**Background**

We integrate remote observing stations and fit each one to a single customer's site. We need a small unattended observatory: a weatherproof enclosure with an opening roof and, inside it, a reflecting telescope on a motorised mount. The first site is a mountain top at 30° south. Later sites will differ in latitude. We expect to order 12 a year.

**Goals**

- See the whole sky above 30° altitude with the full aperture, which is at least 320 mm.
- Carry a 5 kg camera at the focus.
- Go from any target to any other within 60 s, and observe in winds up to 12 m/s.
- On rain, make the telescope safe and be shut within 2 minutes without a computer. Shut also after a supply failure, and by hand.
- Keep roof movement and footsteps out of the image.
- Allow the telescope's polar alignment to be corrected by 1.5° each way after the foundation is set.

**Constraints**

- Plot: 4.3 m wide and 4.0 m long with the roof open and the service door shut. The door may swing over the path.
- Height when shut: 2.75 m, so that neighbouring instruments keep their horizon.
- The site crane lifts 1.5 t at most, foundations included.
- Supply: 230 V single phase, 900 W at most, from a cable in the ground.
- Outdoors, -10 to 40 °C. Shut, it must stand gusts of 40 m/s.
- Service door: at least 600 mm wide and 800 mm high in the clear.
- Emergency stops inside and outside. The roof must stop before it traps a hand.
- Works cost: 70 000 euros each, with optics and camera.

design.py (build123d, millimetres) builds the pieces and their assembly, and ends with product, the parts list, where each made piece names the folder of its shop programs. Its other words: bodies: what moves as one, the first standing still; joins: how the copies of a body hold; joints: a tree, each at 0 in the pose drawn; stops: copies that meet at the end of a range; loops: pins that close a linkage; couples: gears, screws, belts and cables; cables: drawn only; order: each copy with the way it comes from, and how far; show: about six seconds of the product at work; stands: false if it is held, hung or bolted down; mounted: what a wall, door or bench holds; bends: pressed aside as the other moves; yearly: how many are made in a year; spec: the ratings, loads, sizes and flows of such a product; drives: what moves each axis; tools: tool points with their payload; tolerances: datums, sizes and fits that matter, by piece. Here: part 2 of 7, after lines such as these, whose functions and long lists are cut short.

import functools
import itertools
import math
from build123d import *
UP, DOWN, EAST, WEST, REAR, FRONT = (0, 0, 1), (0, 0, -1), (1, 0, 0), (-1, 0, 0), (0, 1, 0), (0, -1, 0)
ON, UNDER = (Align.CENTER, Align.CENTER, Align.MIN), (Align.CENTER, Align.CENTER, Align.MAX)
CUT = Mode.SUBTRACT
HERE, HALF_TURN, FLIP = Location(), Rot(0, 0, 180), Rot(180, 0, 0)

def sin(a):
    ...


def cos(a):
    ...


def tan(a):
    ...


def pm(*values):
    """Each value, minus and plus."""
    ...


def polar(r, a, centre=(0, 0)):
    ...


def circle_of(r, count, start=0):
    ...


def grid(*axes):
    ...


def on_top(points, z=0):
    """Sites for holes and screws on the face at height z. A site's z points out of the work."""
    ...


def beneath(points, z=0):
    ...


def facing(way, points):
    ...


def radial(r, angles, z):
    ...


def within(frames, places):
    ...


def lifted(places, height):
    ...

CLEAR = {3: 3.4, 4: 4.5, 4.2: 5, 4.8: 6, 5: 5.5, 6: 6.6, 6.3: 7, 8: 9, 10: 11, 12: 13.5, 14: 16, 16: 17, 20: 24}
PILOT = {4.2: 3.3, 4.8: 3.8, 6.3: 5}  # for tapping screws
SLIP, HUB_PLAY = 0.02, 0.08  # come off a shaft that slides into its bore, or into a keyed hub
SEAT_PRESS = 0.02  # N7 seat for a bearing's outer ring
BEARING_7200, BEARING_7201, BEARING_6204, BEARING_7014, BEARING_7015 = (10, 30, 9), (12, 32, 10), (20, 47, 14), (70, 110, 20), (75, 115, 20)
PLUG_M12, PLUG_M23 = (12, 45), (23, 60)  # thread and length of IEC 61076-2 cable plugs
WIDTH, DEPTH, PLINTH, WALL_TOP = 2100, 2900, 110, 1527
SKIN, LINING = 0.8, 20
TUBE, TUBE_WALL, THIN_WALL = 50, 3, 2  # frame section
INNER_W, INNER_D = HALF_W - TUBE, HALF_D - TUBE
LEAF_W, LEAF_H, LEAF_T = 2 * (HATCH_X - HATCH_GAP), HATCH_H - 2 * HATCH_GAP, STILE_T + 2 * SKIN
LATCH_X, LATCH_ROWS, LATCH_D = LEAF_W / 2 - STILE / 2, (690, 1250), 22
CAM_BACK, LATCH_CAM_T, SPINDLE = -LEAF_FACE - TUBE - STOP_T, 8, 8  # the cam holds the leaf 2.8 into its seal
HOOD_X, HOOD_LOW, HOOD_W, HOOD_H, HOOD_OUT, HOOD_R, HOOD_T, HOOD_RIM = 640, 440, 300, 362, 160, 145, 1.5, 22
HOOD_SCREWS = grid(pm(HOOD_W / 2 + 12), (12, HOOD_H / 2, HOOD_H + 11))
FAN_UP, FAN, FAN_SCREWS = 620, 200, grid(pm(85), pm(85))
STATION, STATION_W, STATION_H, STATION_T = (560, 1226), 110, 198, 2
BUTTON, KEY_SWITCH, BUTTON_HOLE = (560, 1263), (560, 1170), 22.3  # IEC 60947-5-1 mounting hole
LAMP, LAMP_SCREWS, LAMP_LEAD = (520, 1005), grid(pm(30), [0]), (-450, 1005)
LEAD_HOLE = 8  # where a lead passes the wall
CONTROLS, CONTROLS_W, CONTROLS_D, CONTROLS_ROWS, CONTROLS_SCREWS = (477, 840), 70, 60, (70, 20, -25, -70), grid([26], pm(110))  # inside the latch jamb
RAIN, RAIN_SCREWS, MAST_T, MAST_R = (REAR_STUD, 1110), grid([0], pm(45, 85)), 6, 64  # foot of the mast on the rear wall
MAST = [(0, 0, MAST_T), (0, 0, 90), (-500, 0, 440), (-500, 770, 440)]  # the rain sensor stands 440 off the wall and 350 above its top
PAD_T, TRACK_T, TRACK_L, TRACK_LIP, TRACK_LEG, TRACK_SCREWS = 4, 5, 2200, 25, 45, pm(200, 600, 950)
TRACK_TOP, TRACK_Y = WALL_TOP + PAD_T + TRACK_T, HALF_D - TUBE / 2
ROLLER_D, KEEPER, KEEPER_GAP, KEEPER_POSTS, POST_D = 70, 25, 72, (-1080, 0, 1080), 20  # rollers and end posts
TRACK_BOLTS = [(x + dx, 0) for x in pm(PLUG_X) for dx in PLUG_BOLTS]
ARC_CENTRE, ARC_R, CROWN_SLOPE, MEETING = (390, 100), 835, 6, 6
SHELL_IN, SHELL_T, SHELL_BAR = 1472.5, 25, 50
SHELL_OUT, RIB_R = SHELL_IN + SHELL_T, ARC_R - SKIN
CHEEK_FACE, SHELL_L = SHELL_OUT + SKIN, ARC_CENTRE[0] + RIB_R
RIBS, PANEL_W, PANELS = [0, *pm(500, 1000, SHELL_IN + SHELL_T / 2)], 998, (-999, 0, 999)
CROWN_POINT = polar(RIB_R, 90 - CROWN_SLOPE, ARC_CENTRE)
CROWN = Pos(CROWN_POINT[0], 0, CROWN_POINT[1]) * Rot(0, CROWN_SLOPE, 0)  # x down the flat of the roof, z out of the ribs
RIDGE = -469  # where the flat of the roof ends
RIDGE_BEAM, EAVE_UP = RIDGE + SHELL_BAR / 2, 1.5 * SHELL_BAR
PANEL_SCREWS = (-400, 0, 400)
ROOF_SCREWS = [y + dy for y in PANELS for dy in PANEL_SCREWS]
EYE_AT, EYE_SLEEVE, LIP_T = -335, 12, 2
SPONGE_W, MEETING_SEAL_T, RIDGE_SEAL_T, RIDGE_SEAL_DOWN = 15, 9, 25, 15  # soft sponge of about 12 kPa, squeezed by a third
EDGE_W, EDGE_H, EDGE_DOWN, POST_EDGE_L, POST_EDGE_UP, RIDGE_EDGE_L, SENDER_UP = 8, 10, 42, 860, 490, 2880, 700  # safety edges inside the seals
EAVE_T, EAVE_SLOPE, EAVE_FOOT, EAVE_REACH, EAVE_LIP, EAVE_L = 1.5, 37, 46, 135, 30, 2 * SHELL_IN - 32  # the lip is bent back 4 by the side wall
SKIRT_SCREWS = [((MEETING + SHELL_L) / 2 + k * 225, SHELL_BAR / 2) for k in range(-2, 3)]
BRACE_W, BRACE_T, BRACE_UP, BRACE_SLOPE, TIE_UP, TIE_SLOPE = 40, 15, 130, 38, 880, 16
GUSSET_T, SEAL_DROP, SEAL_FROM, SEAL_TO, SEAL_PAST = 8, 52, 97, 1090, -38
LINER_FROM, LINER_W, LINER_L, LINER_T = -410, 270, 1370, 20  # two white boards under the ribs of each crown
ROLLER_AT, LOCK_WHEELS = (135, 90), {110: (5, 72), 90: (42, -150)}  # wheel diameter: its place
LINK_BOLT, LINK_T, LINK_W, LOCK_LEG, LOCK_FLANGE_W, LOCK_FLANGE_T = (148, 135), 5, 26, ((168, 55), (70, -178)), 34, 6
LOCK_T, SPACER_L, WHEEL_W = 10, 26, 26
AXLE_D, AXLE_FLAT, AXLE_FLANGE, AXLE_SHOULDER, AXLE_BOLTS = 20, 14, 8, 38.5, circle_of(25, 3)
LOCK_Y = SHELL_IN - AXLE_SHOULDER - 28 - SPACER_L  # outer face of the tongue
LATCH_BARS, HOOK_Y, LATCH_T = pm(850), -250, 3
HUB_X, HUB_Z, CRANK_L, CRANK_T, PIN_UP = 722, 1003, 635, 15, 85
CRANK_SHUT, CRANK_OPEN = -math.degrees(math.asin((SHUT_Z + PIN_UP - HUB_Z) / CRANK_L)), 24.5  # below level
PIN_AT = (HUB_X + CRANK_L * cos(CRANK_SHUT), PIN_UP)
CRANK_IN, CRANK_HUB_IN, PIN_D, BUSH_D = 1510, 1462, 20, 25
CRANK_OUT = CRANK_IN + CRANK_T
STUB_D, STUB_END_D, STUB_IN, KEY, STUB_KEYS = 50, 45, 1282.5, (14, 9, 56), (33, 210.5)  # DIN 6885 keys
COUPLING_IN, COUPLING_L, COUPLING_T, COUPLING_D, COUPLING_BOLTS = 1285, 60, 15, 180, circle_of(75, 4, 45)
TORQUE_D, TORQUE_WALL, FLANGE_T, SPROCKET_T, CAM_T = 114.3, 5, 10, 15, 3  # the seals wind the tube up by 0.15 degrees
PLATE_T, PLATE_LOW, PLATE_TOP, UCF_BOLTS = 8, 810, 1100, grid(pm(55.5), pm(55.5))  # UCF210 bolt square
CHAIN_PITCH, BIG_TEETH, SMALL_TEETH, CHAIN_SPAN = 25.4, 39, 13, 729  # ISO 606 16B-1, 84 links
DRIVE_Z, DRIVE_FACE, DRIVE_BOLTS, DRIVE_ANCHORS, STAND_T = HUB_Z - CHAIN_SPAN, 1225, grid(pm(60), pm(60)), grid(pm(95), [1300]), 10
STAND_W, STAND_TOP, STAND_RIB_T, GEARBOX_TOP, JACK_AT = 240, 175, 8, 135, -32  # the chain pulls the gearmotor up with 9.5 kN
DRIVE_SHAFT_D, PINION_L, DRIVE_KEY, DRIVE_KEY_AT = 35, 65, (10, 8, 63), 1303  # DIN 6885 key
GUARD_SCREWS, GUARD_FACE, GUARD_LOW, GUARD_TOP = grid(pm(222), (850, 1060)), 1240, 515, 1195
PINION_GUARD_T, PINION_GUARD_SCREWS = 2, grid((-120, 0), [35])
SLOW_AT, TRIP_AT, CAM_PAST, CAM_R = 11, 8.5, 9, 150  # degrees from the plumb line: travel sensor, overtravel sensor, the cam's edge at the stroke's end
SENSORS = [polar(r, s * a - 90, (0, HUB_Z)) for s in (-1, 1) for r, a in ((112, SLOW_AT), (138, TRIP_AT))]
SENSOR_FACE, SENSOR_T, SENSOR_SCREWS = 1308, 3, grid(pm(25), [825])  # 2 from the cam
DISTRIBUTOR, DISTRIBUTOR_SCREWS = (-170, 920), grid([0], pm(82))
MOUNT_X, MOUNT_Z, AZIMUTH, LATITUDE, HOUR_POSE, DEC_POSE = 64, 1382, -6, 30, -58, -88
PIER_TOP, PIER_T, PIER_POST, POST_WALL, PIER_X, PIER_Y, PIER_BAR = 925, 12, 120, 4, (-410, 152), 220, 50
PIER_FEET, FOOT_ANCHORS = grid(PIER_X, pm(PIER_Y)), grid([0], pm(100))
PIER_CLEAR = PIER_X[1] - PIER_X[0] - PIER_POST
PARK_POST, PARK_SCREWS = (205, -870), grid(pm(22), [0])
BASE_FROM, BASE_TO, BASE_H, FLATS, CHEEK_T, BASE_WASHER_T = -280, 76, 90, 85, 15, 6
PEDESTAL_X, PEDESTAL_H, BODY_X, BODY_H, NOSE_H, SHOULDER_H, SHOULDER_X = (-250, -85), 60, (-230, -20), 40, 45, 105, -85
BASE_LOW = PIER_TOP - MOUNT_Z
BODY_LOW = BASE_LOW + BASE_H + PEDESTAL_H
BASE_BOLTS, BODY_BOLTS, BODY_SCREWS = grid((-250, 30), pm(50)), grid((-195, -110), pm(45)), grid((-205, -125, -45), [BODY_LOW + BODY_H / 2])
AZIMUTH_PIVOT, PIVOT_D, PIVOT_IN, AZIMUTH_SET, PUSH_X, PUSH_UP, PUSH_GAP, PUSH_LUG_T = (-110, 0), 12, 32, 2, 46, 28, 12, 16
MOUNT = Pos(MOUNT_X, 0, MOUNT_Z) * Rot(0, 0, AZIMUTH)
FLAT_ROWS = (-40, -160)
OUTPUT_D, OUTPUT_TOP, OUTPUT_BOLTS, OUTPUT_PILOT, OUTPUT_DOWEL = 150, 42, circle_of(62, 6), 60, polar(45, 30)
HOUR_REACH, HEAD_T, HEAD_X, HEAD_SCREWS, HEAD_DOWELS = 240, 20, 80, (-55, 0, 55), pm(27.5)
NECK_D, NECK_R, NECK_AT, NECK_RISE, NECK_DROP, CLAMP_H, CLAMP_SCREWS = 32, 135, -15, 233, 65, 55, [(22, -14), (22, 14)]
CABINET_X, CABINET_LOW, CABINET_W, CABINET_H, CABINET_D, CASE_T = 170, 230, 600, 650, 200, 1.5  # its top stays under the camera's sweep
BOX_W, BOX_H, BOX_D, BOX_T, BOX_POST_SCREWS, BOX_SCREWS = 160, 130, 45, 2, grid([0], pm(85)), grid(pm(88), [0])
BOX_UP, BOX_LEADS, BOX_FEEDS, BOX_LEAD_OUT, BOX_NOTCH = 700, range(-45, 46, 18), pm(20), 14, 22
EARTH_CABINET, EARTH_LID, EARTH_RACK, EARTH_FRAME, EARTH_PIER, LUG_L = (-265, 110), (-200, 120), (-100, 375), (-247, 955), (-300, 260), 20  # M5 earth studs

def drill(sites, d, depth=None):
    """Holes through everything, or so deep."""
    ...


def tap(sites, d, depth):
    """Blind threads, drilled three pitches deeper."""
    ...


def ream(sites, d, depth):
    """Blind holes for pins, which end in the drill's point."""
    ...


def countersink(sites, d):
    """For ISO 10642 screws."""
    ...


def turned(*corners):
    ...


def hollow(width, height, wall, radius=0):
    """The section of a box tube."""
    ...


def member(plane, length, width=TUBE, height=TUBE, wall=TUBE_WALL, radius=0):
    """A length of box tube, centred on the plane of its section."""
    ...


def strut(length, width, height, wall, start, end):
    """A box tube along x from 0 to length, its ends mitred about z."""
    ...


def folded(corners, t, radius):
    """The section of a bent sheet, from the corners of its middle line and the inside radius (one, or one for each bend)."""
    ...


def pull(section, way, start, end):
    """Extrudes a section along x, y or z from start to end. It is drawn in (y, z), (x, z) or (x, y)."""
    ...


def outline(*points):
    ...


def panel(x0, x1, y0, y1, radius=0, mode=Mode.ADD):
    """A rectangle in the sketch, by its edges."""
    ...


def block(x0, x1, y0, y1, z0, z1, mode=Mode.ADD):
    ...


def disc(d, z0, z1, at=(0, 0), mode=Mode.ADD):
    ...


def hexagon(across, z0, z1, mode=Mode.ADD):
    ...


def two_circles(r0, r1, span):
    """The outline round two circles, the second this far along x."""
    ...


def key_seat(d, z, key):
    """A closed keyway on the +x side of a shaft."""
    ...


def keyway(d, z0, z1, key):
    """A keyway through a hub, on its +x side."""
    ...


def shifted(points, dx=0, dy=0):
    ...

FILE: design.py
def make_latch_body():
    with BuildPart() as p:
        turned((12.1, 5), (28, 5, 1.5), (28, 0), (LATCH_D, 0), (LATCH_D, -LEAF_T - 9), (12.1, -LEAF_T - 9))
    return p.part


def make_latch_spindle():
    """A T-handle outside, a square for the cam inside."""
    with BuildPart() as p:
        turned((0, CAM_BACK), (17, CAM_BACK), (17, -LEAF_T - 9.1), (12, -LEAF_T - 9.1), (12, 5.1), (18, 5.1), (18, 9), (14, 12), (14, 26), (0, 26))
        with BuildSketch(Plane.XY.offset(26)):
            SlotOverall(80, 16)
        extrude(amount=10)
        block(*pm(SPINDLE / 2, SPINDLE / 2), CAM_BACK - LATCH_CAM_T + 0.5, CAM_BACK)
        drill(beneath([(0, 0)], CAM_BACK - LATCH_CAM_T), 5, 12)
    return p.part


def make_latch_cam():
    """Its ramp rises 6 in 44 degrees of turn behind the hatch stop, and draws the leaf into its seal. The tail's grip opens it from inside."""
    with BuildPart() as p:
        with BuildSketch() as s:
            Polygon((-10, 14), (-10, -80), (10, -80), (10, -30), (46, -30), (46, 14), align=None)
            fillet(s.vertices(), 6)
        extrude(amount=LATCH_CAM_T)
        extrude(Plane.YZ.offset(14) * outline((14, LATCH_CAM_T - 6), (14, LATCH_CAM_T), (-22, LATCH_CAM_T)), amount=40, dir=EAST, mode=CUT)
        block(-4, 4, -76, -36, -18, 0)
        Box(SPINDLE + 0.2, SPINDLE + 0.2, LATCH_CAM_T, align=ON, mode=CUT)
    return p.part


def make_ring_nut():
    """M22 x 1.5, as sold with latches and panel buttons."""
    with BuildPart() as p:
        hexagon(27, 0, 6)
        drill([HERE], LATCH_D)
    return p.part


def make_hood_flange():
    with BuildPart() as p:
        with BuildSketch():
            panel(*pm(HOOD_W / 2 + HOOD_RIM), 0, HOOD_H + HOOD_RIM, 3)
            panel(*pm(HOOD_W / 2 - 6), -5, HOOD_H - 6, 3, CUT)
        extrude(amount=HOOD_T)
        drill(on_top(HOOD_SCREWS), CLEAR[4.8])
    return p.part


def make_hood():
    top, out = HOOD_H - HOOD_T / 2, HOOD_OUT - HOOD_T / 2
    with BuildPart() as p:
        pull(folded([(top, HOOD_T), (top, out), (0, out)], HOOD_T, HOOD_R), "x", *pm(HOOD_W / 2))
    return p.part


def make_hood_side():
    with BuildPart() as p:
        with BuildSketch() as s:
            panel(0, HOOD_H - HOOD_T, HOOD_T, HOOD_OUT - HOOD_T)
            fillet(s.vertices().group_by(Axis.X)[-1].sort_by(Axis.Y)[-1], HOOD_R)
        extrude(amount=HOOD_T)
    return p.part


def make_fan():
    with BuildPart() as p:
        with BuildSketch():
            RectangleRounded(FAN, FAN, 10)
        extrude(amount=6)
        disc(FAN - 4, 6, 60)
        disc(FAN - 12, 0, 57, mode=CUT)
        with BuildSketch(Plane.XY.offset(57)):  # finger guard
            for r in range(42, 92, 8):
                for a in range(0, 360, 90):
                    SlotArc(Edge.make_three_point_arc(*(polar(r, a + k) for k in (8, 45, 82))), 5)
        extrude(amount=3, mode=CUT)
        disc(72, 8, 57)
        with Locations((0, 0, 30)), PolarLocations(62, 7):
            Box(58, 46, 2, rotation=(35, 0, 0))
        drill(on_top(FAN_SCREWS), CLEAR[4.8])
    return p.part


def make_filter():
    with BuildPart() as p:
        disc(FAN + 12, 0, 10)
    return p.part


def make_stop_plate():
    with BuildPart() as p:
        with BuildSketch():
            with Locations(STATION):
                RectangleRounded(STATION_W, STATION_H, 4)
        extrude(amount=STATION_T)
        drill(on_top([BUTTON, KEY_SWITCH]), BUTTON_HOLE)
    return p.part


def make_stop_surround():
    with BuildPart() as p:
        turned((BUTTON_HOLE, 0), (60, 0), (60, 1.5), (BUTTON_HOLE, 1.5))
    return p.part


def panel_device(head, height, neck=None):
    """A 22 mm operator: its head stands on z = 0, barrel and contacts lie behind."""
    with BuildPart() as p:
        turned((0, height), (head, height, 3), (head, height - 10), (neck or head, height - 11), (neck or head, 0), (22, 0), (22, -22), (19, -22), (19, -52), (0, -52))
    return p.part


def make_stop_button():
    return panel_device(40, 32, 29)


def make_key_switch():
    return panel_device(29, 14)


def make_push_button():
    return panel_device(29, 13)


def make_isolator():
    with BuildPart() as p:
        add(panel_device(60, 16))
        block(-7, 7, -28, 28, 16, 34)
    return p.part


def make_warning_lamp():
    with BuildPart() as p:
        Box(80, 70, 32, align=ON)
        fillet(p.edges().filter_by(Axis.Z), 4)
        drill(on_top(LAMP_SCREWS), CLEAR[4.8])
        drill(on_top(LAMP_SCREWS, 32), 12, 28)
    return p.part


def make_wall_bush():
    """Lines a lead's way through frame and skin; pushed in from inside."""
    reach = TUBE + SKIN + MAST_T
    with BuildPart() as p:
        turned((5.2, -2), (14, -2), (14, 0), (LEAD_HOLE + 0.2, 0), (LEAD_HOLE + 0.2, reach, 0.5), (5.2, reach))
    return p.part


CONTROL_SITES = facing(EAST, grid([CONTROLS_W / 2], CONTROLS_ROWS, [CONTROLS_D / 2]))
RAIN_SET_SCREWS = radial(25, (0, 120), -15)


def make_control_station():
    """Stop, open, shut and halt; the buttons face the hatch, and are worked from outside it."""
    with BuildPart() as p:
        Box(CONTROLS_W, 200, CONTROLS_D, align=ON)
        fillet(p.edges().filter_by(Axis.Z), 5)
        block(17, CONTROLS_W / 2, -119, 119, 0, 4)
        drill(CONTROL_SITES, 22, 53)
        drill(on_top(CONTROLS_SCREWS), CLEAR[4.8])
    return p.part


def make_mast_flange():
    with BuildPart() as p:
        with BuildSketch():
            RectangleRounded(TUBE, 200, 5)
        extrude(amount=MAST_T)
        drill([HERE], LEAD_HOLE)
        drill(on_top(RAIN_SCREWS), CLEAR[6.3])
    return p.part


def make_mast():
    with BuildPart() as p:
        with BuildLine():
            FilletPolyline(*MAST, radius=MAST_R)
        with BuildSketch(Plane.XY.offset(MAST_T)):
            Circle(NECK_D / 2)
            Circle(NECK_D / 2 - THIN_WALL, mode=CUT)
        sweep()
    return p.part


def make_rain_sensor():
    """z = 0 at the floor of its socket."""
    with BuildPart() as p:
        pull(outline((-35, 0), (35, 0), (35, 15), (-35, 55)), "x", -42, 42)
        disc(50, -30, 0)
        disc(NECK_D + 0.3, -30, 0, mode=CUT)
        drill(RAIN_SET_SCREWS, 8, 12)
    return p.part


# ========================================================================================================= tracks

def make_track_pad():
    """Keeps the steel track off the aluminium rail."""
    with BuildPart() as p:
        Box(2 * INNER_W - 4, TUBE - 8, PAD_T, align=ON)
        drill([HERE], 18)
    return p.part


def make_track():
    """Origin on the running face; +y is the inside."""
    inner, outer, top = TUBE / 2 + TRACK_T / 2, -TUBE / 2 - 2 - TRACK_T / 2, -TRACK_T / 2
    with BuildPart() as p:
        pull(folded([(outer, -TRACK_LIP), (outer, top), (inner, top), (inner, -TRACK_LEG)], TRACK_T, TRACK_T), "x", *pm(TRACK_L / 2))
        for side in (-1, 1):  # the inner leg ends at the side rails
            block(*sorted((side * (INNER_W - 5), side * TRACK_L)), inner - 2.5 * TRACK_T, TUBE, -TRACK_LEG, 0, CUT)
        drill(on_top(grid(KEEPER_POSTS, [0])), CLEAR[8])
        countersink(on_top(TRACK_BOLTS), 5)
        drill(facing(REAR, grid(TRACK_SCREWS, [inner], [WALL_TOP - TUBE / 2 - TRACK_TOP])), CLEAR[4.8], 5)
    return p.part


def make_keeper_post():
    with BuildPart() as p:
        turned((0, 0), (POST_D, 0, 0.5), (POST_D, KEEPER_GAP, 0.5), (0, KEEPER_GAP))
        tap([FLIP, Pos(0, 0, KEEPER_GAP)], 8, 18)
    return p.part


def make_buffer():
    with BuildPart() as p:
        turned((POST_D - 0.5, 0), (44, 0), (44, 70), (POST_D - 0.5, 70))
    return p.part


def make_keeper():
    """Holds the rollers down against the wind, and against the overhang of the open shell."""
    with BuildPart() as p:
        Box(TRACK_L, KEEPER, KEEPER)
        drill(on_top(grid(KEEPER_POSTS, [0])), CLEAR[8])
    return p.part


# ==================================================================================================== roof drives

TORQUE_ENDS = (CAM_T - COUPLING_IN + FLANGE_T, COUPLING_IN - SPROCKET_T - FLANGE_T)
UCF_SET_SCREW, COUPLING_SET_SCREW, PINION_SET_SCREW = radial(33, [90], 47), radial(40, [90], 38), radial(30, [90], 40)


def make_bearing_housing():
    with BuildPart() as p:
        with BuildSketch():
            RectangleRounded(143, 143, 16)
        extrude(amount=16)
        turned((0, 16), (116, 16), (108, 40, 3), (0, 40))
        drill([HERE], 66.2)
        drill(on_top(UCF_BOLTS), CLEAR[14])
    return p.part


def make_bearing_insert():
    with BuildPart() as p:
        turned((STUB_D, 3, 1), (66, 3), (66, 55, 1), (STUB_D, 55, 1))
        drill(UCF_SET_SCREW, 8, 10)
    return p.part


def make_stub_shaft():
    shoulder, end = CRANK_HUB_IN - STUB_IN, CRANK_OUT - 1 - STUB_IN
    with BuildPart() as p:
        turned((0, 0), (STUB_D - HUB_PLAY, 0, 1), (STUB_D - HUB_PLAY, shoulder, 0.5), (STUB_END_D - HUB_PLAY, shoulder), (STUB_END_D - HUB_PLAY, end, 1), (0, end))
        key_seat(STUB_D, STUB_KEYS[0], KEY)
        key_seat(STUB_END_D, STUB_KEYS[1], KEY)
        tap([Pos(0, 0, end)], 10, 24)
    return p.part


def parallel_key(key):
    width, height, length = key
    with BuildPart() as p:
        with BuildSketch(Plane.YZ.offset(-height / 2 - 1)):
            SlotOverall(length, width, rotation=90)
        extrude(amount=height)
    return p.part


def make_coupling_hub():
    with BuildPart() as p:
        turned((STUB_D, 0, 1), (COUPLING_D, 0, 1), (COUPLING_D, COUPLING_T, 1), (80, COUPLING_T), (80, COUPLING_L, 1), (STUB_D, COUPLING_L, 1))
        keyway(STUB_D, 0, COUPLING_L, KEY)
        drill(on_top(COUPLING_BOLTS), 12)
        drill(COUPLING_SET_SCREW, 8, 18)
    return p.part


def make_torque_tube():
    with BuildPart() as p:
        disc(TORQUE_D, *TORQUE_ENDS)
        disc(TORQUE_D - 2 * TORQUE_WALL, *TORQUE_ENDS, mode=CUT)
    return p.part


def make_tube_flange():
    with BuildPart() as p:
        disc(COUPLING_D, 0, FLANGE_T)
        drill([HERE], TORQUE_D - 2 * TORQUE_WALL)
        drill(on_top(COUPLING_BOLTS), CLEAR[12])
    return p.part


def pitch_radius(teeth):
    return CHAIN_PITCH / 2 / sin(180 / teeth)


def sprocket_outline(teeth):
    """Roller seats of R8, flanks struck from the next seat, and flat tips."""
    seat, rise, step, r = 8, 50, 360 / teeth, pitch_radius(teeth)
    edges = []
    for k in range(teeth):
        here, ahead, behind = (polar(r, (k + n) * step) for n in (0, 1, -1))
        out, back = k * step + 90 + step / 2, k * step - 90 - step / 2
        flank = lambda centre, a: polar(CHAIN_PITCH - seat, a, centre)
        edges += [Edge.make_three_point_arc(*(flank(behind, back + 180 - rise * f) for f in (0.6, 0.3, 0))),
                  Edge.make_three_point_arc(polar(seat, back, here), polar(r - seat, k * step), polar(seat, out, here)),
                  Edge.make_three_point_arc(*(flank(ahead, out + 180 + rise * f) for f in (0, 0.3, 0.6))),
                  Edge.make_line(flank(ahead, out + 180 + rise * 0.6), flank(here, out - rise * 0.6))]
    return Face(Wire(edges))


def make_chain_wheel():
    with BuildPart() as p:
        pull(sprocket_outline(BIG_TEETH), "z", 0, SPROCKET_T)
        drill([HERE], STUB_D + 0.4)
        drill(on_top(COUPLING_BOLTS), CLEAR[12])
        drill(on_top(circle_of(115, 8, 22.5)), 36)
    return p.part


def make_chain_pinion():
    with BuildPart() as p:
        pull(sprocket_outline(SMALL_TEETH), "z", 0, SPROCKET_T)
        disc(60, SPROCKET_T, PINION_L)
        drill([HERE], DRIVE_SHAFT_D)
        keyway(DRIVE_SHAFT_D, 0, PINION_L, DRIVE_KEY)
        drill(PINION_SET_SCREW, 8, 14)
    return p.part


def make_chain():
    """The wheel is at the origin and the pinion along x."""
    big, small = pitch_radius(BIG_TEETH), pitch_radius(SMALL_TEETH)
    lean = math.degrees(math.acos((big - small) / CHAIN_SPAN))
    tips = [max(Vector(v).length for v in sprocket_outline(teeth).vertices()) + 0.02 for teeth in (BIG_TEETH, SMALL_TEETH)]
    with BuildPart() as p:
        pull(two_circles(big + 10.5, small + 10.5, CHAIN_SPAN), "z", -5, SPROCKET_T + 5)
        extrude(two_circles(big - 10.5, small - 10.5, CHAIN_SPAN), amount=40, both=True, mode=CUT)
        extrude(two_circles(*tips, CHAIN_SPAN).moved(Pos(0, 0, -1)), amount=SPROCKET_T + 2, dir=UP, mode=CUT)
        for side in (-1, 1):
            start = polar(big, side * lean)
            rollers = [polar(k * CHAIN_PITCH, side * (lean - 90), start) for k in range(4, 27)]
            with Locations(on_top(rollers, -7)):
                Cylinder(7.9, SPROCKET_T + 14, align=ON)
    return p.part


def make_limit_cam():
    """The inner sensors leave it 2 degrees before the stroke ends, and the drive creeps the rest by its encoder; the outer ones half a degree past the end."""
    half = (CRANK_OPEN - CRANK_SHUT) / 2 + CAM_PAST
    middle = 90 - (CRANK_OPEN + CRANK_SHUT) / 2
    with BuildPart() as p:
        with BuildSketch():
            with BuildLine():
                arc = CenterArc((0, 0), CAM_R, middle - half, 2 * half)
                Polyline(arc @ 1, (0, 0), arc @ 0)
            make_face()
            Circle(COUPLING_D / 2)
        extrude(amount=CAM_T)
        drill([HERE], STUB_D + 0.4)
        drill(on_top(COUPLING_BOLTS), CLEAR[12])
    return p.part


def make_sensor_bracket():
    """z runs from the bearing plate into the room. The slots set each switching point by 1.3 degrees either way."""
    foot, out = SENSOR_T / 2, INNER_D - SENSOR_FACE - SENSOR_T / 2
    with BuildPart() as p:
        pull(folded([(812, foot), (846, foot), (846, out), (918, out)], SENSOR_T, SENSOR_T), "x", -40, 40)
        with BuildSketch(Plane.XY.offset(out)):
            with Locations(SENSORS):
                SlotCenterToCenter(6, 12.5)
        extrude(amount=SENSOR_T, both=True, mode=CUT)
        drill(on_top(SENSOR_SCREWS), CLEAR[5], 5)
    return p.part


def make_proximity_sensor():
    """M12 x 1; its face looks along -z."""
    with BuildPart() as p:
        turned((0, -24), (12, -24, 0.5), (12, 24), (8, 24), (8, 30), (0, 30))
        hexagon(17, 0, 4)
    return p.part


def make_hatch_sensor():
    with BuildPart() as p:
        turned((0, -34), (12, -34, 0.5), (12, 0), (17, 0), (17, 5, 0.5), (0, 5))
    return p.part


def make_distributor():
    with BuildPart() as p:
        block(-28, 28, -92, 92, 0, 6)
        block(-28, 28, -72, 72, 6, 44)
        drill(on_top(DISTRIBUTOR_SCREWS), CLEAR[5])
    return p.part


def make_plug(d, length):
    """A keyed cable plug, screwed into its socket."""
    with BuildPart() as p:
        turned((0, -8), (d, -8, 0.5), (d, 0), (d + 3, 0), (d + 3, 12), (d + 2, 12), (d + 2, length - 12), (0.7 * d, length), (0, length))
    return p.part


GEARMOTOR_SOCKET = Pos(-175, 206, -170)


def make_gearmotor():
    """Output along z from the mounting face, y up: main worm box, first stage, motor, brake and encoder.
    With the brake's lever pulled, a crank or a cordless drill on the hexagon moves the shell without power."""
    with BuildPart() as p:
        block(-100, 100, -100, GEARBOX_TOP, -140, 0)
        fillet(p.edges().filter_by(Axis.Z), 22)
        with Locations(facing(WEST, [(112, 90, -70)])):
            Cylinder(42, 240, align=ON)
        block(-222, -128, 35, 175, -125, -15)
        at = (-175, 125)
        disc(130, -140, -125, at)
        disc(112, -330, -140, at)
        with Locations((*at, -235)), PolarLocations(60, 16):
            Box(14, 4, 170)
        disc(138, -440, -330, at)
        disc(60, -480, -440, at)
        with BuildSketch(Pos(*at, -480)):
            RegularPolygon(6.5, 6, major_radius=False)
        extrude(amount=-20)
        with Locations(facing(REAR, [(*at, -400)])):
            Cylinder(5, 125, align=ON)
        block(-220, -130, 180, 235, -270, -170)
        drill([GEARMOTOR_SOCKET], PLUG_M23[0], 9)
        disc(DRIVE_SHAFT_D + 0.1, -120, 0, mode=CUT)
        drill(on_top(DRIVE_BOLTS), 10, 22)
    return p.part


def make_gearmotor_shaft():
    with BuildPart() as p:
        turned((0, -119.9), (DRIVE_SHAFT_D, -119.9), (DRIVE_SHAFT_D, 113, 1), (0, 113))
        key_seat(DRIVE_SHAFT_D, DRIVE_KEY_AT - DRIVE_FACE, DRIVE_KEY)
    return p.part


JACK_SITE = facing(REAR, [(0, STAND_TOP, JACK_AT)])


def make_stand_rib():
    """Drawn in the gearmotor's y and z."""
    floor = PLINTH - DRIVE_Z + STAND_T
    with BuildPart() as p:
        pull(outline((floor + 15, STAND_T), (60, STAND_T), (60, STAND_T + 15), (floor + 15, 150), (floor, 150), (floor, STAND_T + 15)), "z", 0, STAND_RIB_T)
        drill(on_top(PINION_GUARD_SCREWS), 5)
    return p.part


def make_motor_stand():
    """In the gearmotor's coordinates. A jack screw in its top pushes the gearmotor down the slots, and keeps the chain set."""
    floor, top = PLINTH - DRIVE_Z + STAND_T / 2, STAND_TOP - STAND_T / 2
    with BuildPart() as p:
        pull(folded([(top, -60), (top, STAND_T / 2), (floor, STAND_T / 2), (floor, 160)], STAND_T, 12), "x", *pm(STAND_W / 2))
        drill(JACK_SITE, 10, STAND_T)
        with BuildSketch():
            SlotCenterToCenter(20, 44, rotation=90)
            with Locations(DRIVE_BOLTS):
                SlotCenterToCenter(20, CLEAR[10], rotation=90)
        extrude(amount=STAND_T, mode=CUT)
        drill(facing(REAR, [(x, floor, y - DRIVE_FACE) for x, y in DRIVE_ANCHORS]), CLEAR[12], STAND_T)
    return p.part


def make_chain_guard():
    """z runs from the bearing plate into the room; the slot passes the torque tube, and the tongue comes down to the motor stand."""
    out, t = INNER_D - GUARD_FACE, CASE_T
    with BuildPart() as p:
        pull(folded([(-236, t / 2), (-200, t / 2), (-200, out), (200, out), (200, t / 2), (236, t / 2)], t, t), "y", GUARD_LOW, GUARD_TOP)
        block(*pm(STAND_W / 2 + PINION_GUARD_T), DRIVE_Z + STAND_TOP + 6, GUARD_LOW, out - t / 2, out + t / 2)
        with BuildSketch(Plane.XY.offset(out - 5)):
            with Locations((0, HUB_Z + 135)):
                SlotCenterToCenter(300, TORQUE_D + 10, rotation=90)
        extrude(amount=10, mode=CUT)
        drill(on_top(GUARD_SCREWS), CLEAR[5], 5)
    return p.part


def make_pinion_guard():
    """Closes one side of the pinion, from the floor to the chain guard. Drawn in the gearmotor's y and z."""
    with BuildPart() as p:
        with BuildSketch():
            panel(PLINTH + 8 - DRIVE_Z, GUARD_LOW - 3 - DRIVE_Z, GUARD_FACE + 3 - DRIVE_FACE, INNER_D - 3 - DRIVE_FACE, 5)
        extrude(amount=PINION_GUARD_T)
        drill(on_top(PINION_GUARD_SCREWS), CLEAR[5])
    return p.part


def make_crank():
    with BuildPart() as p:
        with BuildSketch():
            add(two_circles(50, 13, CRANK_L - 15))
            with Locations((CRANK_L, 0)):
                Circle(22)
        extrude(amount=CRANK_T)
        drill([HERE], 70.4)
        drill(on_top([(CRANK_L, 0)]), BUSH_D)
    return p.part


def make_crank_hub():
    step, end = CRANK_IN - CRANK_HUB_IN, CRANK_OUT - CRANK_HUB_IN
    with BuildPart() as p:
        turned((STUB_END_D, 0, 0.5), (80, 0, 1), (80, step), (70, step), (70, end, 1), (STUB_END_D, end, 0.5))
        keyway(STUB_END_D, 0, end, KEY)
    return p.part


def make_shaft_cap():
    with BuildPart() as p:
        turned((0, 0), (70, 0, 0.5), (70, 10, 2), (0, 10))
        countersink([Pos(0, 0, 10)], 10)
    return p.part


def make_crank_bush():
    """Its bore closes by 0.1 when it is pressed in; the pin's collar and washer keep it there in frost."""
    with BuildPart() as p:
        turned((PIN_D + 0.25, 0, 0.5), (BUSH_D + 0.1, 0, 0.5), (BUSH_D + 0.1, CRANK_T, 0.5), (PIN_D + 0.25, CRANK_T, 0.5))
    return p.part


def make_shell_pin():
    """z = 0 on the cheek; a tommy bar in the collar holds it while its nut is tightened."""
    collar, end = CRANK_IN - 0.5 - CHEEK_FACE, CRANK_OUT + 0.5 - CHEEK_FACE
    with BuildPart() as p:
        turned((0, -30), (16, -30, 1.5), (16, -5), (13, -5), (13, 0), (32, 0, 0.5), (32, collar, 0.5), (PIN_D, collar), (PIN_D, end, 0.5), (0, end))
        tap([Pos(0, 0, end)], 6, 11)
        drill(radial(16, [0], 5), 5)
    return p.part


def make_end_washer():
    with BuildPart() as p:
        turned((CLEAR[6], 0), (32, 0, 0.5), (32, 4, 1), (CLEAR[6], 4))
    return p.part


# ========================================================================================================= shells

def roof_height(u, depth=0):
    """Height of the flat of the roof at u, measured this far inside the ribs' back."""
    return CROWN_POINT[1] + (CROWN_POINT[0] - u) * tan(CROWN_SLOPE) - depth / cos(CROWN_SLOPE)


def roof_line(r, low, ridge):
    """Corners of the roof's line at radius r: from this height at the eave to this place on the flat."""
    eave, touch = ARC_CENTRE[0] + r, polar(r, 90 - CROWN_SLOPE, ARC_CENTRE)
    return [(eave, low), (eave, ARC_CENTRE[1] + r * tan(45 - CROWN_SLOPE / 2)), polar(ridge, -CROWN_SLOPE, touch)]


def quadrant(u, low, depth):
    """The shell's end view, from u and this height out to a line this far inside the ribs' back."""
    r = RIB_R - depth
    eave, touch = (ARC_CENTRE[0] + r, ARC_CENTRE[1]), polar(r, 90 - CROWN_SLOPE, ARC_CENTRE)
    corners = [touch, (u, roof_height(u, depth)), (u, low), (eave[0], low), eave]
    return Face(Wire([*(Edge.make_line(a, b) for a, b in zip(corners, corners[1:])), Edge.make_three_point_arc(eave, polar(r, 45, ARC_CENTRE), touch)]))


POST_EDGE = MEETING + SHELL_BAR
BRACE_FOOT, TIE_FOOT = (POST_EDGE, BRACE_UP), (POST_EDGE, TIE_UP)
AXLE_HOLES = [(ROLLER_AT[0] + y, ROLLER_AT[1] + x) for x, y in AXLE_BOLTS]


def brace_reach(offset):
    """How far a line along the brace, this far to its upper side, runs until it meets the rib."""
    start = Vector(*polar(offset, BRACE_SLOPE + 90, BRACE_FOOT)) - Vector(*ARC_CENTRE)
    along = start.dot(Vector(*polar(1, BRACE_SLOPE)))
    return -along + math.sqrt(along ** 2 - start.length ** 2 + (RIB_R - SHELL_BAR) ** 2)


BRACE_L = (brace_reach(BRACE_W / 2) + brace_reach(-BRACE_W / 2)) / 2
BRACE_MITRES = (BRACE_SLOPE, math.degrees(math.atan((brace_reach(BRACE_W / 2) - brace_reach(-BRACE_W / 2)) / BRACE_W)))
TIE_L = ((TIE_UP - BRACE_UP) * cos(BRACE_SLOPE) - BRACE_W / 2) / sin(BRACE_SLOPE + TIE_SLOPE)
TIE_MITRES = (-TIE_SLOPE, 90 - BRACE_SLOPE - TIE_SLOPE)
MEETING_L = roof_height(MEETING + SHELL_BAR / 2, SHELL_BAR) - SHELL_BAR


def make_shell_rail():
    with BuildPart() as p:
        member(Plane.YZ, SHELL_L - MEETING, SHELL_BAR, SHELL_T)
        drill(on_top(shifted(SKIRT_SCREWS, -(MEETING + SHELL_L) / 2, -SHELL_BAR / 2), SHELL_T / 2), PILOT[4.8], 5)
    return p.part


def make_meeting_post():
    with BuildPart() as p:
        strut(MEETING_L, SHELL_BAR, SHELL_T, TUBE_WALL, 0, CROWN_SLOPE)
    return p.part


def make_shell_brace():
    with BuildPart() as p:
        strut(BRACE_L, BRACE_W, BRACE_T, THIN_WALL, *BRACE_MITRES)
    return p.part


def make_shell_tie():
    with BuildPart() as p:
        strut(TIE_L, BRACE_W, BRACE_T, THIN_WALL, *TIE_MITRES)
    return p.part


def make_shell_beam():
    """Ridge and eave."""
    with BuildPart() as p:
        member(Plane.XZ, 2 * SHELL_OUT, SHELL_BAR, SHELL_BAR, THIN_WALL)
        drill(on_top(grid([0], ROOF_SCREWS), SHELL_BAR / 2), PILOT[4.8], 5)
    return p.part


RIB_MIDDLE = RIB_R - SHELL_BAR / 2
RIB_START = polar(RIDGE + SHELL_BAR, -CROWN_SLOPE, polar(RIB_MIDDLE, 90 - CROWN_SLOPE, ARC_CENTRE))


def make_rib():
    touch = polar(RIB_MIDDLE, 90 - CROWN_SLOPE, ARC_CENTRE)
    with BuildPart() as p:
        with BuildLine():
            Line(RIB_START, touch)
            RadiusArc(touch, polar(RIB_MIDDLE, 0, ARC_CENTRE), RIB_MIDDLE)
        sweep(Plane(RIB_START, x_dir=(sin(CROWN_SLOPE), cos(CROWN_SLOPE), 0), z_dir=(cos(CROWN_SLOPE), -sin(CROWN_SLOPE), 0)) * hollow(SHELL_BAR, SHELL_T, THIN_WALL))
        eye = facing((sin(CROWN_SLOPE), cos(CROWN_SLOPE), 0), [polar(EYE_AT, -CROWN_SLOPE, touch)])
        drill(eye, CLEAR[8], SHELL_BAR)
        drill(lifted(eye, -SHELL_BAR / 2), EYE_SLEEVE + 0.2, 5)
    return p.part


def make_roller_gusset():
    under = BRACE_UP - BRACE_W / 2 / cos(BRACE_SLOPE)
    with BuildPart() as p:
        pull(outline((POST_EDGE, SHELL_BAR), (230, SHELL_BAR), polar(150, BRACE_SLOPE, (POST_EDGE, under)), (POST_EDGE, under)), "z", 0, GUSSET_T)
        drill(on_top(AXLE_HOLES), CLEAR[8])
    return p.part


def make_pin_gusset():
    eave = SHELL_L - SHELL_BAR
    with BuildPart() as p:
        pull(outline((920, SHELL_BAR), (eave, SHELL_BAR), (eave, 2 * SHELL_BAR), (1060, 135), (970, 135)), "z", 0, GUSSET_T)
        drill(on_top([PIN_AT]), 16.2)
    return p.part


def make_cheek():
    with BuildPart() as p:
        pull(quadrant(MEETING, 0, 0), "z", 0, SKIN)
        drill(on_top(SKIRT_SCREWS), CLEAR[4.8])
        drill(on_top([PIN_AT]), CLEAR[16])
    return p.part


def make_cheek_lining():
    with BuildPart() as p:
        with BuildSketch():
            add(quadrant(POST_EDGE + 2, SHELL_BAR + 2, SHELL_BAR + 2))
            panel(0, 185, 0, 140, 10, CUT)
            panel(910, SHELL_L, 0, 145, 10, CUT)
        extrude(amount=SHELL_T - BRACE_T)
    return p.part


def make_edge_trim():
    with BuildPart() as p:
        with BuildSketch():
            add(quadrant(270, 0, -3))
            add(quadrant(200, -10, 37), mode=CUT)
        extrude(amount=LIP_T)
    return p.part

def roof_panel(eye):
    with BuildPart() as p:
        pull(folded(roof_line(RIB_R + SKIN / 2, SHELL_BAR, RIDGE), SKIN, RIB_R), "y", *pm(PANEL_W / 2))
        drill(within([CROWN], on_top(grid([RIDGE_BEAM], PANEL_SCREWS))) + facing(EAST, grid([SHELL_L], PANEL_SCREWS, [EAVE_UP])), CLEAR[4.8], 5)
        if eye:
            drill([CROWN * Pos(EYE_AT, eye * (RIBS[-1] - PANELS[-1]))], CLEAR[8], 5)
    return p.part


def make_middle_panel():
    return roof_panel(0)


def make_end_panel():
    return roof_panel(1)


def make_mirrored_end_panel():
    return roof_panel(-1)


def make_roof_insulation():
    with BuildPart() as p:
        block(LINER_FROM, LINER_FROM + LINER_W, *pm(LINER_L / 2), -LINER_T, 0)
    return p.part


def ridge_lip(corners):
    """In one length, so that it has no butt joint."""
    with BuildPart() as p:
        pull(folded(corners, LIP_T, LIP_T), "y", *pm(PANELS[-1] + PANEL_W / 2))
        drill(on_top(grid([RIDGE_BEAM], ROOF_SCREWS)), CLEAR[4.8], 5)
    return p.part


def make_ridge_upstand():
    """On the left shell; it passes under the cap."""
    return ridge_lip([(RIDGE + 62, LIP_T / 2), (RIDGE + 14, LIP_T / 2), polar(14, 155, (RIDGE + 14, LIP_T / 2))])


def make_ridge_cap():
    """It reaches over the upstand, and rises so that rain runs back onto its own shell."""
    return ridge_lip([(RIDGE + 62, LIP_T / 2), (RIDGE + 12, LIP_T / 2), polar(44, 165, (RIDGE + 12, LIP_T / 2))])


def make_ridge_strip():
    """Perforated web under the right ridge beam; y = 0 on the beam."""
    with BuildPart() as p:
        with BuildSketch():
            panel(*pm(INNER_D - 60), -35, 0, 2)
            with Locations((0, -19)), GridLocations(100, 1, 27, 1):
                SlotOverall(50, 14, mode=CUT)
        extrude(amount=LIP_T)
    return p.part


def make_ridge_plate():
    with BuildPart() as p:
        with BuildSketch():
            panel(24, 110, 888, 996, 4)
        extrude(amount=LIP_T)
    return p.part


def make_eye_guard():
    """Stands in front of the right shell's lifting eyes."""
    with BuildPart() as p:
        with BuildSketch() as s:
            Polygon((110, 940), (250, 930), (260, 992), (120, 1014), align=None)
            fillet(s.vertices(), 4)
        extrude(amount=LIP_T)
    return p.part


def make_skirt():
    with BuildPart() as p:
        with BuildSketch():
            panel(112, 1118, 0, 45, 2)
        extrude(amount=LIP_T)
        drill(on_top(SKIRT_SCREWS), CLEAR[4.8])
    return p.part


def make_corner_flashing():
    """Carries the left shell's seal on under the right shell's corner."""
    with BuildPart() as p:
        pull(outline((SEAL_PAST, -22), (108, -22), (108, 16), (20, 16), (20, -3), (SEAL_PAST, -3)), "z", 0, LIP_T)
    return p.part


# A drip skirt: it stays 7 off the end wall, and the fans' air leaves by that gap.
LOWER_SEAL = [(-12.5, 0), (-12.5, -SEAL_DROP), (-9, -SEAL_DROP), (-9, -30), (26, -42), (27, -39), (-9, -26), (-9, -3.5), (12.5, -3.5), (12.5, 0)]
EAVE_EDGE = polar(EAVE_REACH, 180 + EAVE_SLOPE, (-EAVE_FOOT, -EAVE_T / 2))  # 20 from the side wall when the roof is shut
EAVE_HALF = [(0, EAVE_T / 2), (-12, EAVE_T / 2), (-12, 2.75), (2, 2.75), (EAVE_LIP, 0.75)]
EAVE_SEAL = EAVE_HALF + [(y, -z) for y, z in reversed(EAVE_HALF)]


def profile(section, length):
    """A length of rubber profile, centred on x."""
    with BuildPart() as p:
        pull(outline(*section), "x", *pm(length / 2))
    return p.part


def make_lower_seal():
    return profile(LOWER_SEAL, SEAL_TO - SEAL_FROM)


def make_corner_seal():
    return profile(LOWER_SEAL, SEAL_FROM - SEAL_PAST - 1)


def make_eave_carrier():
    """Bridges the shell's overhang, from under the eave beam."""
    with BuildPart() as p:
        pull(folded([(-4, -EAVE_T / 2), (-EAVE_FOOT, -EAVE_T / 2), EAVE_EDGE], EAVE_T, 2), "x", *pm(EAVE_L / 2))
    return p.part


def make_eave_seal():
    """A short lip on the carrier's edge."""
    return profile(EAVE_SEAL, EAVE_L)


def sponge(length, thickness):
    with BuildPart() as p:
        Box(length, SPONGE_W, thickness, align=ON)
    return p.part


def make_meeting_seal():
    return sponge(950, MEETING_SEAL_T)


def make_ridge_seal():
    """On the left ridge beam; the right one closes on it."""
    return sponge(2 * SHELL_OUT, RIDGE_SEAL_T)


def safety_edge(length):
    """On the left shell, against which the right one's lips would press a hand."""
    with BuildPart() as p:
        Box(length, EDGE_W, EDGE_H, align=ON)
        fillet(p.edges().filter_by(Axis.X).group_by(Axis.Z)[-1], 3)
    return p.part


def make_edge_sender():
    with BuildPart() as p:
        Box(40, 120, 25, align=ON)
        fillet(p.edges().filter_by(Axis.Z), 5)
    return p.part


def make_latch_bar():
    """Under the left ridge beam; its ramp leads the right beam home. z = 0 is the beam's underside."""
    with BuildPart() as p:
        pull(folded([(RIDGE + 48, -LATCH_T / 2), (RIDGE + 4, -LATCH_T / 2), (RIDGE - 48, -40)], LATCH_T, 4), "y", -400, 400)
    return p.part


def make_ridge_hook():
    """Under the right ridge beam; it runs in beneath the left one."""
    with BuildPart() as p:
        pull(folded([(RIDGE + 48, -LATCH_T / 2), (RIDGE + 4, -LATCH_T / 2), (RIDGE - 40, -30)], LATCH_T, 4), "y", -110, 110)
    return p.part


def make_eye_bolt():
    with BuildPart() as p:
        turned((0, -65), (8, -65), (8, 0), (20, 0), (20, 4), (12, 7), (0, 7))
        with Locations((0, 0, 19)):
            Torus(14, 4, rotation=(90, 0, 0))
    return p.part


def make_eye_sleeve():
    """Keeps the eye bolt from crushing the rib."""
    with BuildPart() as p:
        turned((8.4, 0), (EYE_SLEEVE, 0), (EYE_SLEEVE, SHELL_BAR - THIN_WALL), (8.4, SHELL_BAR - THIN_WALL))
    return p.part


AXLE_END = SHELL_IN - (LOCK_Y - SPACER_L - LOCK_T) - 0.5


def make_axle():
    """z = 0 on the gusset; the flats key the lock arm or tongue."""
    with BuildPart() as p:
        turned((0, 0), (74, 0, 0.5), (74, AXLE_FLANGE, 0.5), (26, AXLE_FLANGE), (26, AXLE_SHOULDER), (AXLE_D - SLIP, AXLE_SHOULDER), (AXLE_D - SLIP, AXLE_END, 0.5), (0, AXLE_END))
        for side in (-1, 1):
            block(-20, 20, *sorted((side * AXLE_FLAT / 2, side * 20)), SHELL_IN - LOCK_Y - 0.5, AXLE_END, CUT)
        countersink(on_top(AXLE_BOLTS, AXLE_FLANGE), 8)
        tap([Pos(0, 0, AXLE_END)], 6, 14)
    return p.part


def make_roller():
    """Its flange runs inside the track and keeps the shell central; the thrust goes into the bearings by the shoulder."""
    seat, depth = BEARING_6204[1] - SEAT_PRESS, 2 * BEARING_6204[2]
    with BuildPart() as p:
        turned((40, -4, 0.5), (ROLLER_D, -4, 1), (ROLLER_D, 41), (86, 42), (86, 46, 1), (48, 46, 0.5), (48, depth + 2), (seat, depth), (seat, 0), (40, 0))
    return p.part


def make_axle_spacer():
    with BuildPart() as p:
        turned((AXLE_D + 0.1, 0), (26, 0, 0.3), (26, SPACER_L, 0.3), (AXLE_D + 0.1, SPACER_L))
    return p.part


def lock_plate(corners, radius, studs=()):
    with BuildPart() as p:
        with BuildSketch() as s:
            Polygon(*corners, align=None)
            fillet(s.vertices(), radius)
            with BuildSketch(mode=CUT):
                with Locations(ROLLER_AT):
                    Circle(AXLE_D / 2 + 0.15)
                    Rectangle(AXLE_FLAT + 0.3, 30, mode=Mode.INTERSECT)
        extrude(amount=LOCK_T)
        if studs:
            drill(on_top(studs), 12.2)
    return p.part


def make_lock_arm():
    """On the right shell; its two wheels take the left shell's tongue between them. The link closes its fork."""
    fork = [(15, -178), (15, -60), (-22, 45), (-22, 100), (32, 100), (58, -10), (105, 85), (122, 155), (168, 155)]
    with BuildPart() as p:
        add(lock_plate([*fork, *LOCK_LEG], 14, list(LOCK_WHEELS.values())))
        drill(on_top([LINK_BOLT]), 8)
    return p.part


def make_lock_flange():
    """Welded along the arm's long edge, it makes a T of it; it tapers off before the lower wheel."""
    half = [(20, -LOCK_FLANGE_W / 2), (140, -LOCK_FLANGE_W / 2), (185, -LOCK_T / 2 - 2)]
    with BuildPart() as p:
        with BuildSketch() as s:
            Polygon(*half, *((x, -y) for x, y in reversed(half)), align=None)
            fillet(s.vertices(), 3)
        extrude(amount=LOCK_FLANGE_T)
    return p.part


def make_lock_link():
    """Ties the upper wheel's stud back to the arm's heel."""
    stud = LOCK_WHEELS[max(LOCK_WHEELS)]
    with BuildPart() as p:
        with BuildSketch():
            SlotCenterPoint((Vector(stud) + Vector(LINK_BOLT)) / 2, stud, LINK_W)
        extrude(amount=LINK_T)
        drill(on_top([stud]), 12.2)
        drill(on_top([LINK_BOLT]), CLEAR[8])
    return p.part


def make_lock_tongue():
    """Its nose leads the two wheels up to its crests, where they stand when the roof is shut."""
    upper, lower = ((-x, z - math.copysign(d / 2, z)) for d, (x, z) in LOCK_WHEELS.items())  # their rounding leaves the wheels 0.3 of play
    return lock_plate([(165, 120), (105, 120), (85, 8), upper, (-80, -30), (-80, -60), lower, (120, -97), (165, 0)], 8)


def lock_wheel(d):
    with BuildPart() as p:
        turned((20.2, 0.5, 0.5), (44, 0.5), (44, 9), (d, 9, 2), (d, 31, 2), (d - 26, 31), (d - 32, WHEEL_W), (20.2, WHEEL_W, 0.5))
    return p.part


def make_upper_lock_wheel():
    return lock_wheel(max(LOCK_WHEELS))


def make_lower_lock_wheel():
    return lock_wheel(min(LOCK_WHEELS))


def make_wheel_stud():
    with BuildPart() as p:
        turned((0, -32), (12, -32, 1.2), (12, -4), (9.5, -4), (9.5, 0), (20, 0, 0.3), (20, WHEEL_W + 0.5), (38, WHEEL_W + 0.5), (38, 30.5, 1), (0, 30.5))
        drill(on_top(grid(pm(14.5), [0]), 30.5), 4, 4.5)  # for a pin spanner
    return p.part


# ================================================================================================= pier and mount

PIER_LOW, PIER_HIGH = PLINTH + PIER_T, PIER_TOP - PIER_T
PIER_LEFT, PIER_RIGHT = PIER_X[0] + PIER_POST / 2, PIER_X[1] - PIER_POST / 2
BRACE_FEET = (318, 603, 193)  # main brace and knee on the left post, spur on the right one
PIER_STRUTS = {"brace": (PIER_CLEAR / cos(45), 45, 45), "knee": ((PIER_HIGH - BRACE_FEET[1]) / sin(45), 45, -45),
               "spur": ((BRACE_FEET[0] + PIER_CLEAR - BRACE_FEET[2]) * cos(45) - PIER_BAR / 2, -45, 0)}  # length and mitres
FLAT_DOWELS, PLATE_DOWELS = facing(FRONT, grid([0], [-FLATS], FLAT_ROWS)), facing(FRONT, grid(HEAD_DOWELS, [-FLATS], [OUTPUT_TOP + HEAD_T / 2]))


def on_pier(point, turn=0):
    """Where a point of the base stands on the pier, with the base swung about its pivot."""
    return tuple((MOUNT * Pos(AZIMUTH_PIVOT) * Rot(0, 0, turn) * Pos(Vector(point) - Vector(AZIMUTH_PIVOT))).position)[:2]


def make_pier_foot():
    with BuildPart() as p:
        with BuildSketch():
            RectangleRounded(PIER_POST + 30, 270, 10)
        extrude(amount=PIER_T)
        drill(on_top(FOOT_ANCHORS), CLEAR[20])
        drill([HERE], 20)  # drains the post
    return p.part


def make_pier_post():
    with BuildPart() as p:
        member(Plane.XY.offset((PIER_LOW + PIER_HIGH) / 2), PIER_HIGH - PIER_LOW, PIER_POST, PIER_POST, POST_WALL, 2 * POST_WALL)
    return p.part


def make_box_post():
    """The pier's post that carries the mount box."""
    with BuildPart() as p:
        add(make_pier_post())
        drill(facing(WEST, [(-PIER_POST / 2, x, BOX_UP + y) for x, y in BOX_POST_SCREWS]), 4, 6)
    return p.part


def pier_strut(length, start, end):
    with BuildPart() as p:
        strut(length, PIER_BAR, PIER_BAR, TUBE_WALL, start, end)
    return p.part


def make_pier_brace():
    return pier_strut(*PIER_STRUTS["brace"])


def make_pier_knee():
    return pier_strut(*PIER_STRUTS["knee"])


def make_pier_spur():
    return pier_strut(*PIER_STRUTS["spur"])


def make_pier_rung():
    with BuildPart() as p:
        member(Plane.XZ, 2 * PIER_Y - PIER_POST, PIER_BAR, PIER_BAR)
    return p.part


def make_pier_top():
    edge = PIER_POST / 2 + 8
    with BuildPart() as p:
        with BuildSketch():
            panel(PIER_X[0] - edge, PIER_X[1] + edge, *pm(PIER_Y + edge), 10)
            for bolt in BASE_BOLTS:
                SlotArc(Edge.make_three_point_arc(*(on_pier(bolt, a) for a in (-AZIMUTH_SET, 0, AZIMUTH_SET))), CLEAR[12], mode=CUT)
        extrude(amount=PIER_T)
        drill(on_top([on_pier(AZIMUTH_PIVOT)]), PIVOT_D)
        drill(on_top([EARTH_PIER]), 5)
    return p.part


def make_azimuth_lug():
    """Two push screws in these swing the base: a sixteenth of a turn is 2 minutes of arc."""
    with BuildPart() as p:
        with BuildSketch() as s:
            panel(-15, 15, 0, PUSH_UP + 17)
            fillet(s.vertices().group_by(Axis.Y)[-1], 6)
        extrude(amount=PUSH_LUG_T)
        drill(on_top([(0, PUSH_UP)]), 12)
    return p.part


def make_park_top():
    with BuildPart() as p:
        with BuildSketch():
            RectangleRounded(200, 150, 8)
        extrude(amount=PIER_T)
        drill(on_top(PARK_SCREWS), 5)
    return p.part


def make_park_sensor():
    """Sees the weights when the telescope is parked."""
    with BuildPart() as p:
        block(-30, 30, -20, 20, 0, 4)
        block(-15, 15, -20, 20, 4, 44)
        drill(on_top(PARK_SCREWS), CLEAR[5])
    return p.part


def make_mount_base():
    """It swings on a pin in the pier's top, and is bolted from below."""
    with BuildPart() as p:
        block(BASE_FROM, BASE_TO, -FLATS, FLATS, BASE_LOW, BASE_LOW + BASE_H)
        tap(beneath(BASE_BOLTS, BASE_LOW) + on_top(BODY_BOLTS, BASE_LOW + BASE_H), 12, 26)
        ream(beneath([AZIMUTH_PIVOT], BASE_LOW), PIVOT_D, PIVOT_IN)
    return p.part


def make_pedestal():
    with BuildPart() as p:
        block(*PEDESTAL_X, -FLATS, FLATS, BODY_LOW - PEDESTAL_H, BODY_LOW)
        drill(on_top(BODY_BOLTS, BODY_LOW), CLEAR[12], PEDESTAL_H)
    return p.part


def make_mount_body():
    """Joins the two cheeks; its bolts pass through the pedestal into the base."""
    with BuildPart() as p:
        block(*BODY_X, -FLATS, FLATS, BODY_LOW, BODY_LOW + BODY_H)
        drill(on_top(BODY_BOLTS, BODY_LOW + BODY_H), CLEAR[12], BODY_H)
        for side in (-1, 1):
            tap(facing((0, side, 0), [(x, side * FLATS, z) for x, z in BODY_SCREWS]), 10, 18)
    return p.part


def make_base_washer():
    """DIN 7349 M12; it bridges the slot."""
    with BuildPart() as p:
        turned((13, 0), (30, 0), (30, BASE_WASHER_T), (13, BASE_WASHER_T))
    return p.part


def on_pole(x, z):
    """A point of the hour unit, seen from the side in the mount's x and z."""
    return polar(x, LATITUDE - 90, polar(z - HOUR_REACH, LATITUDE))
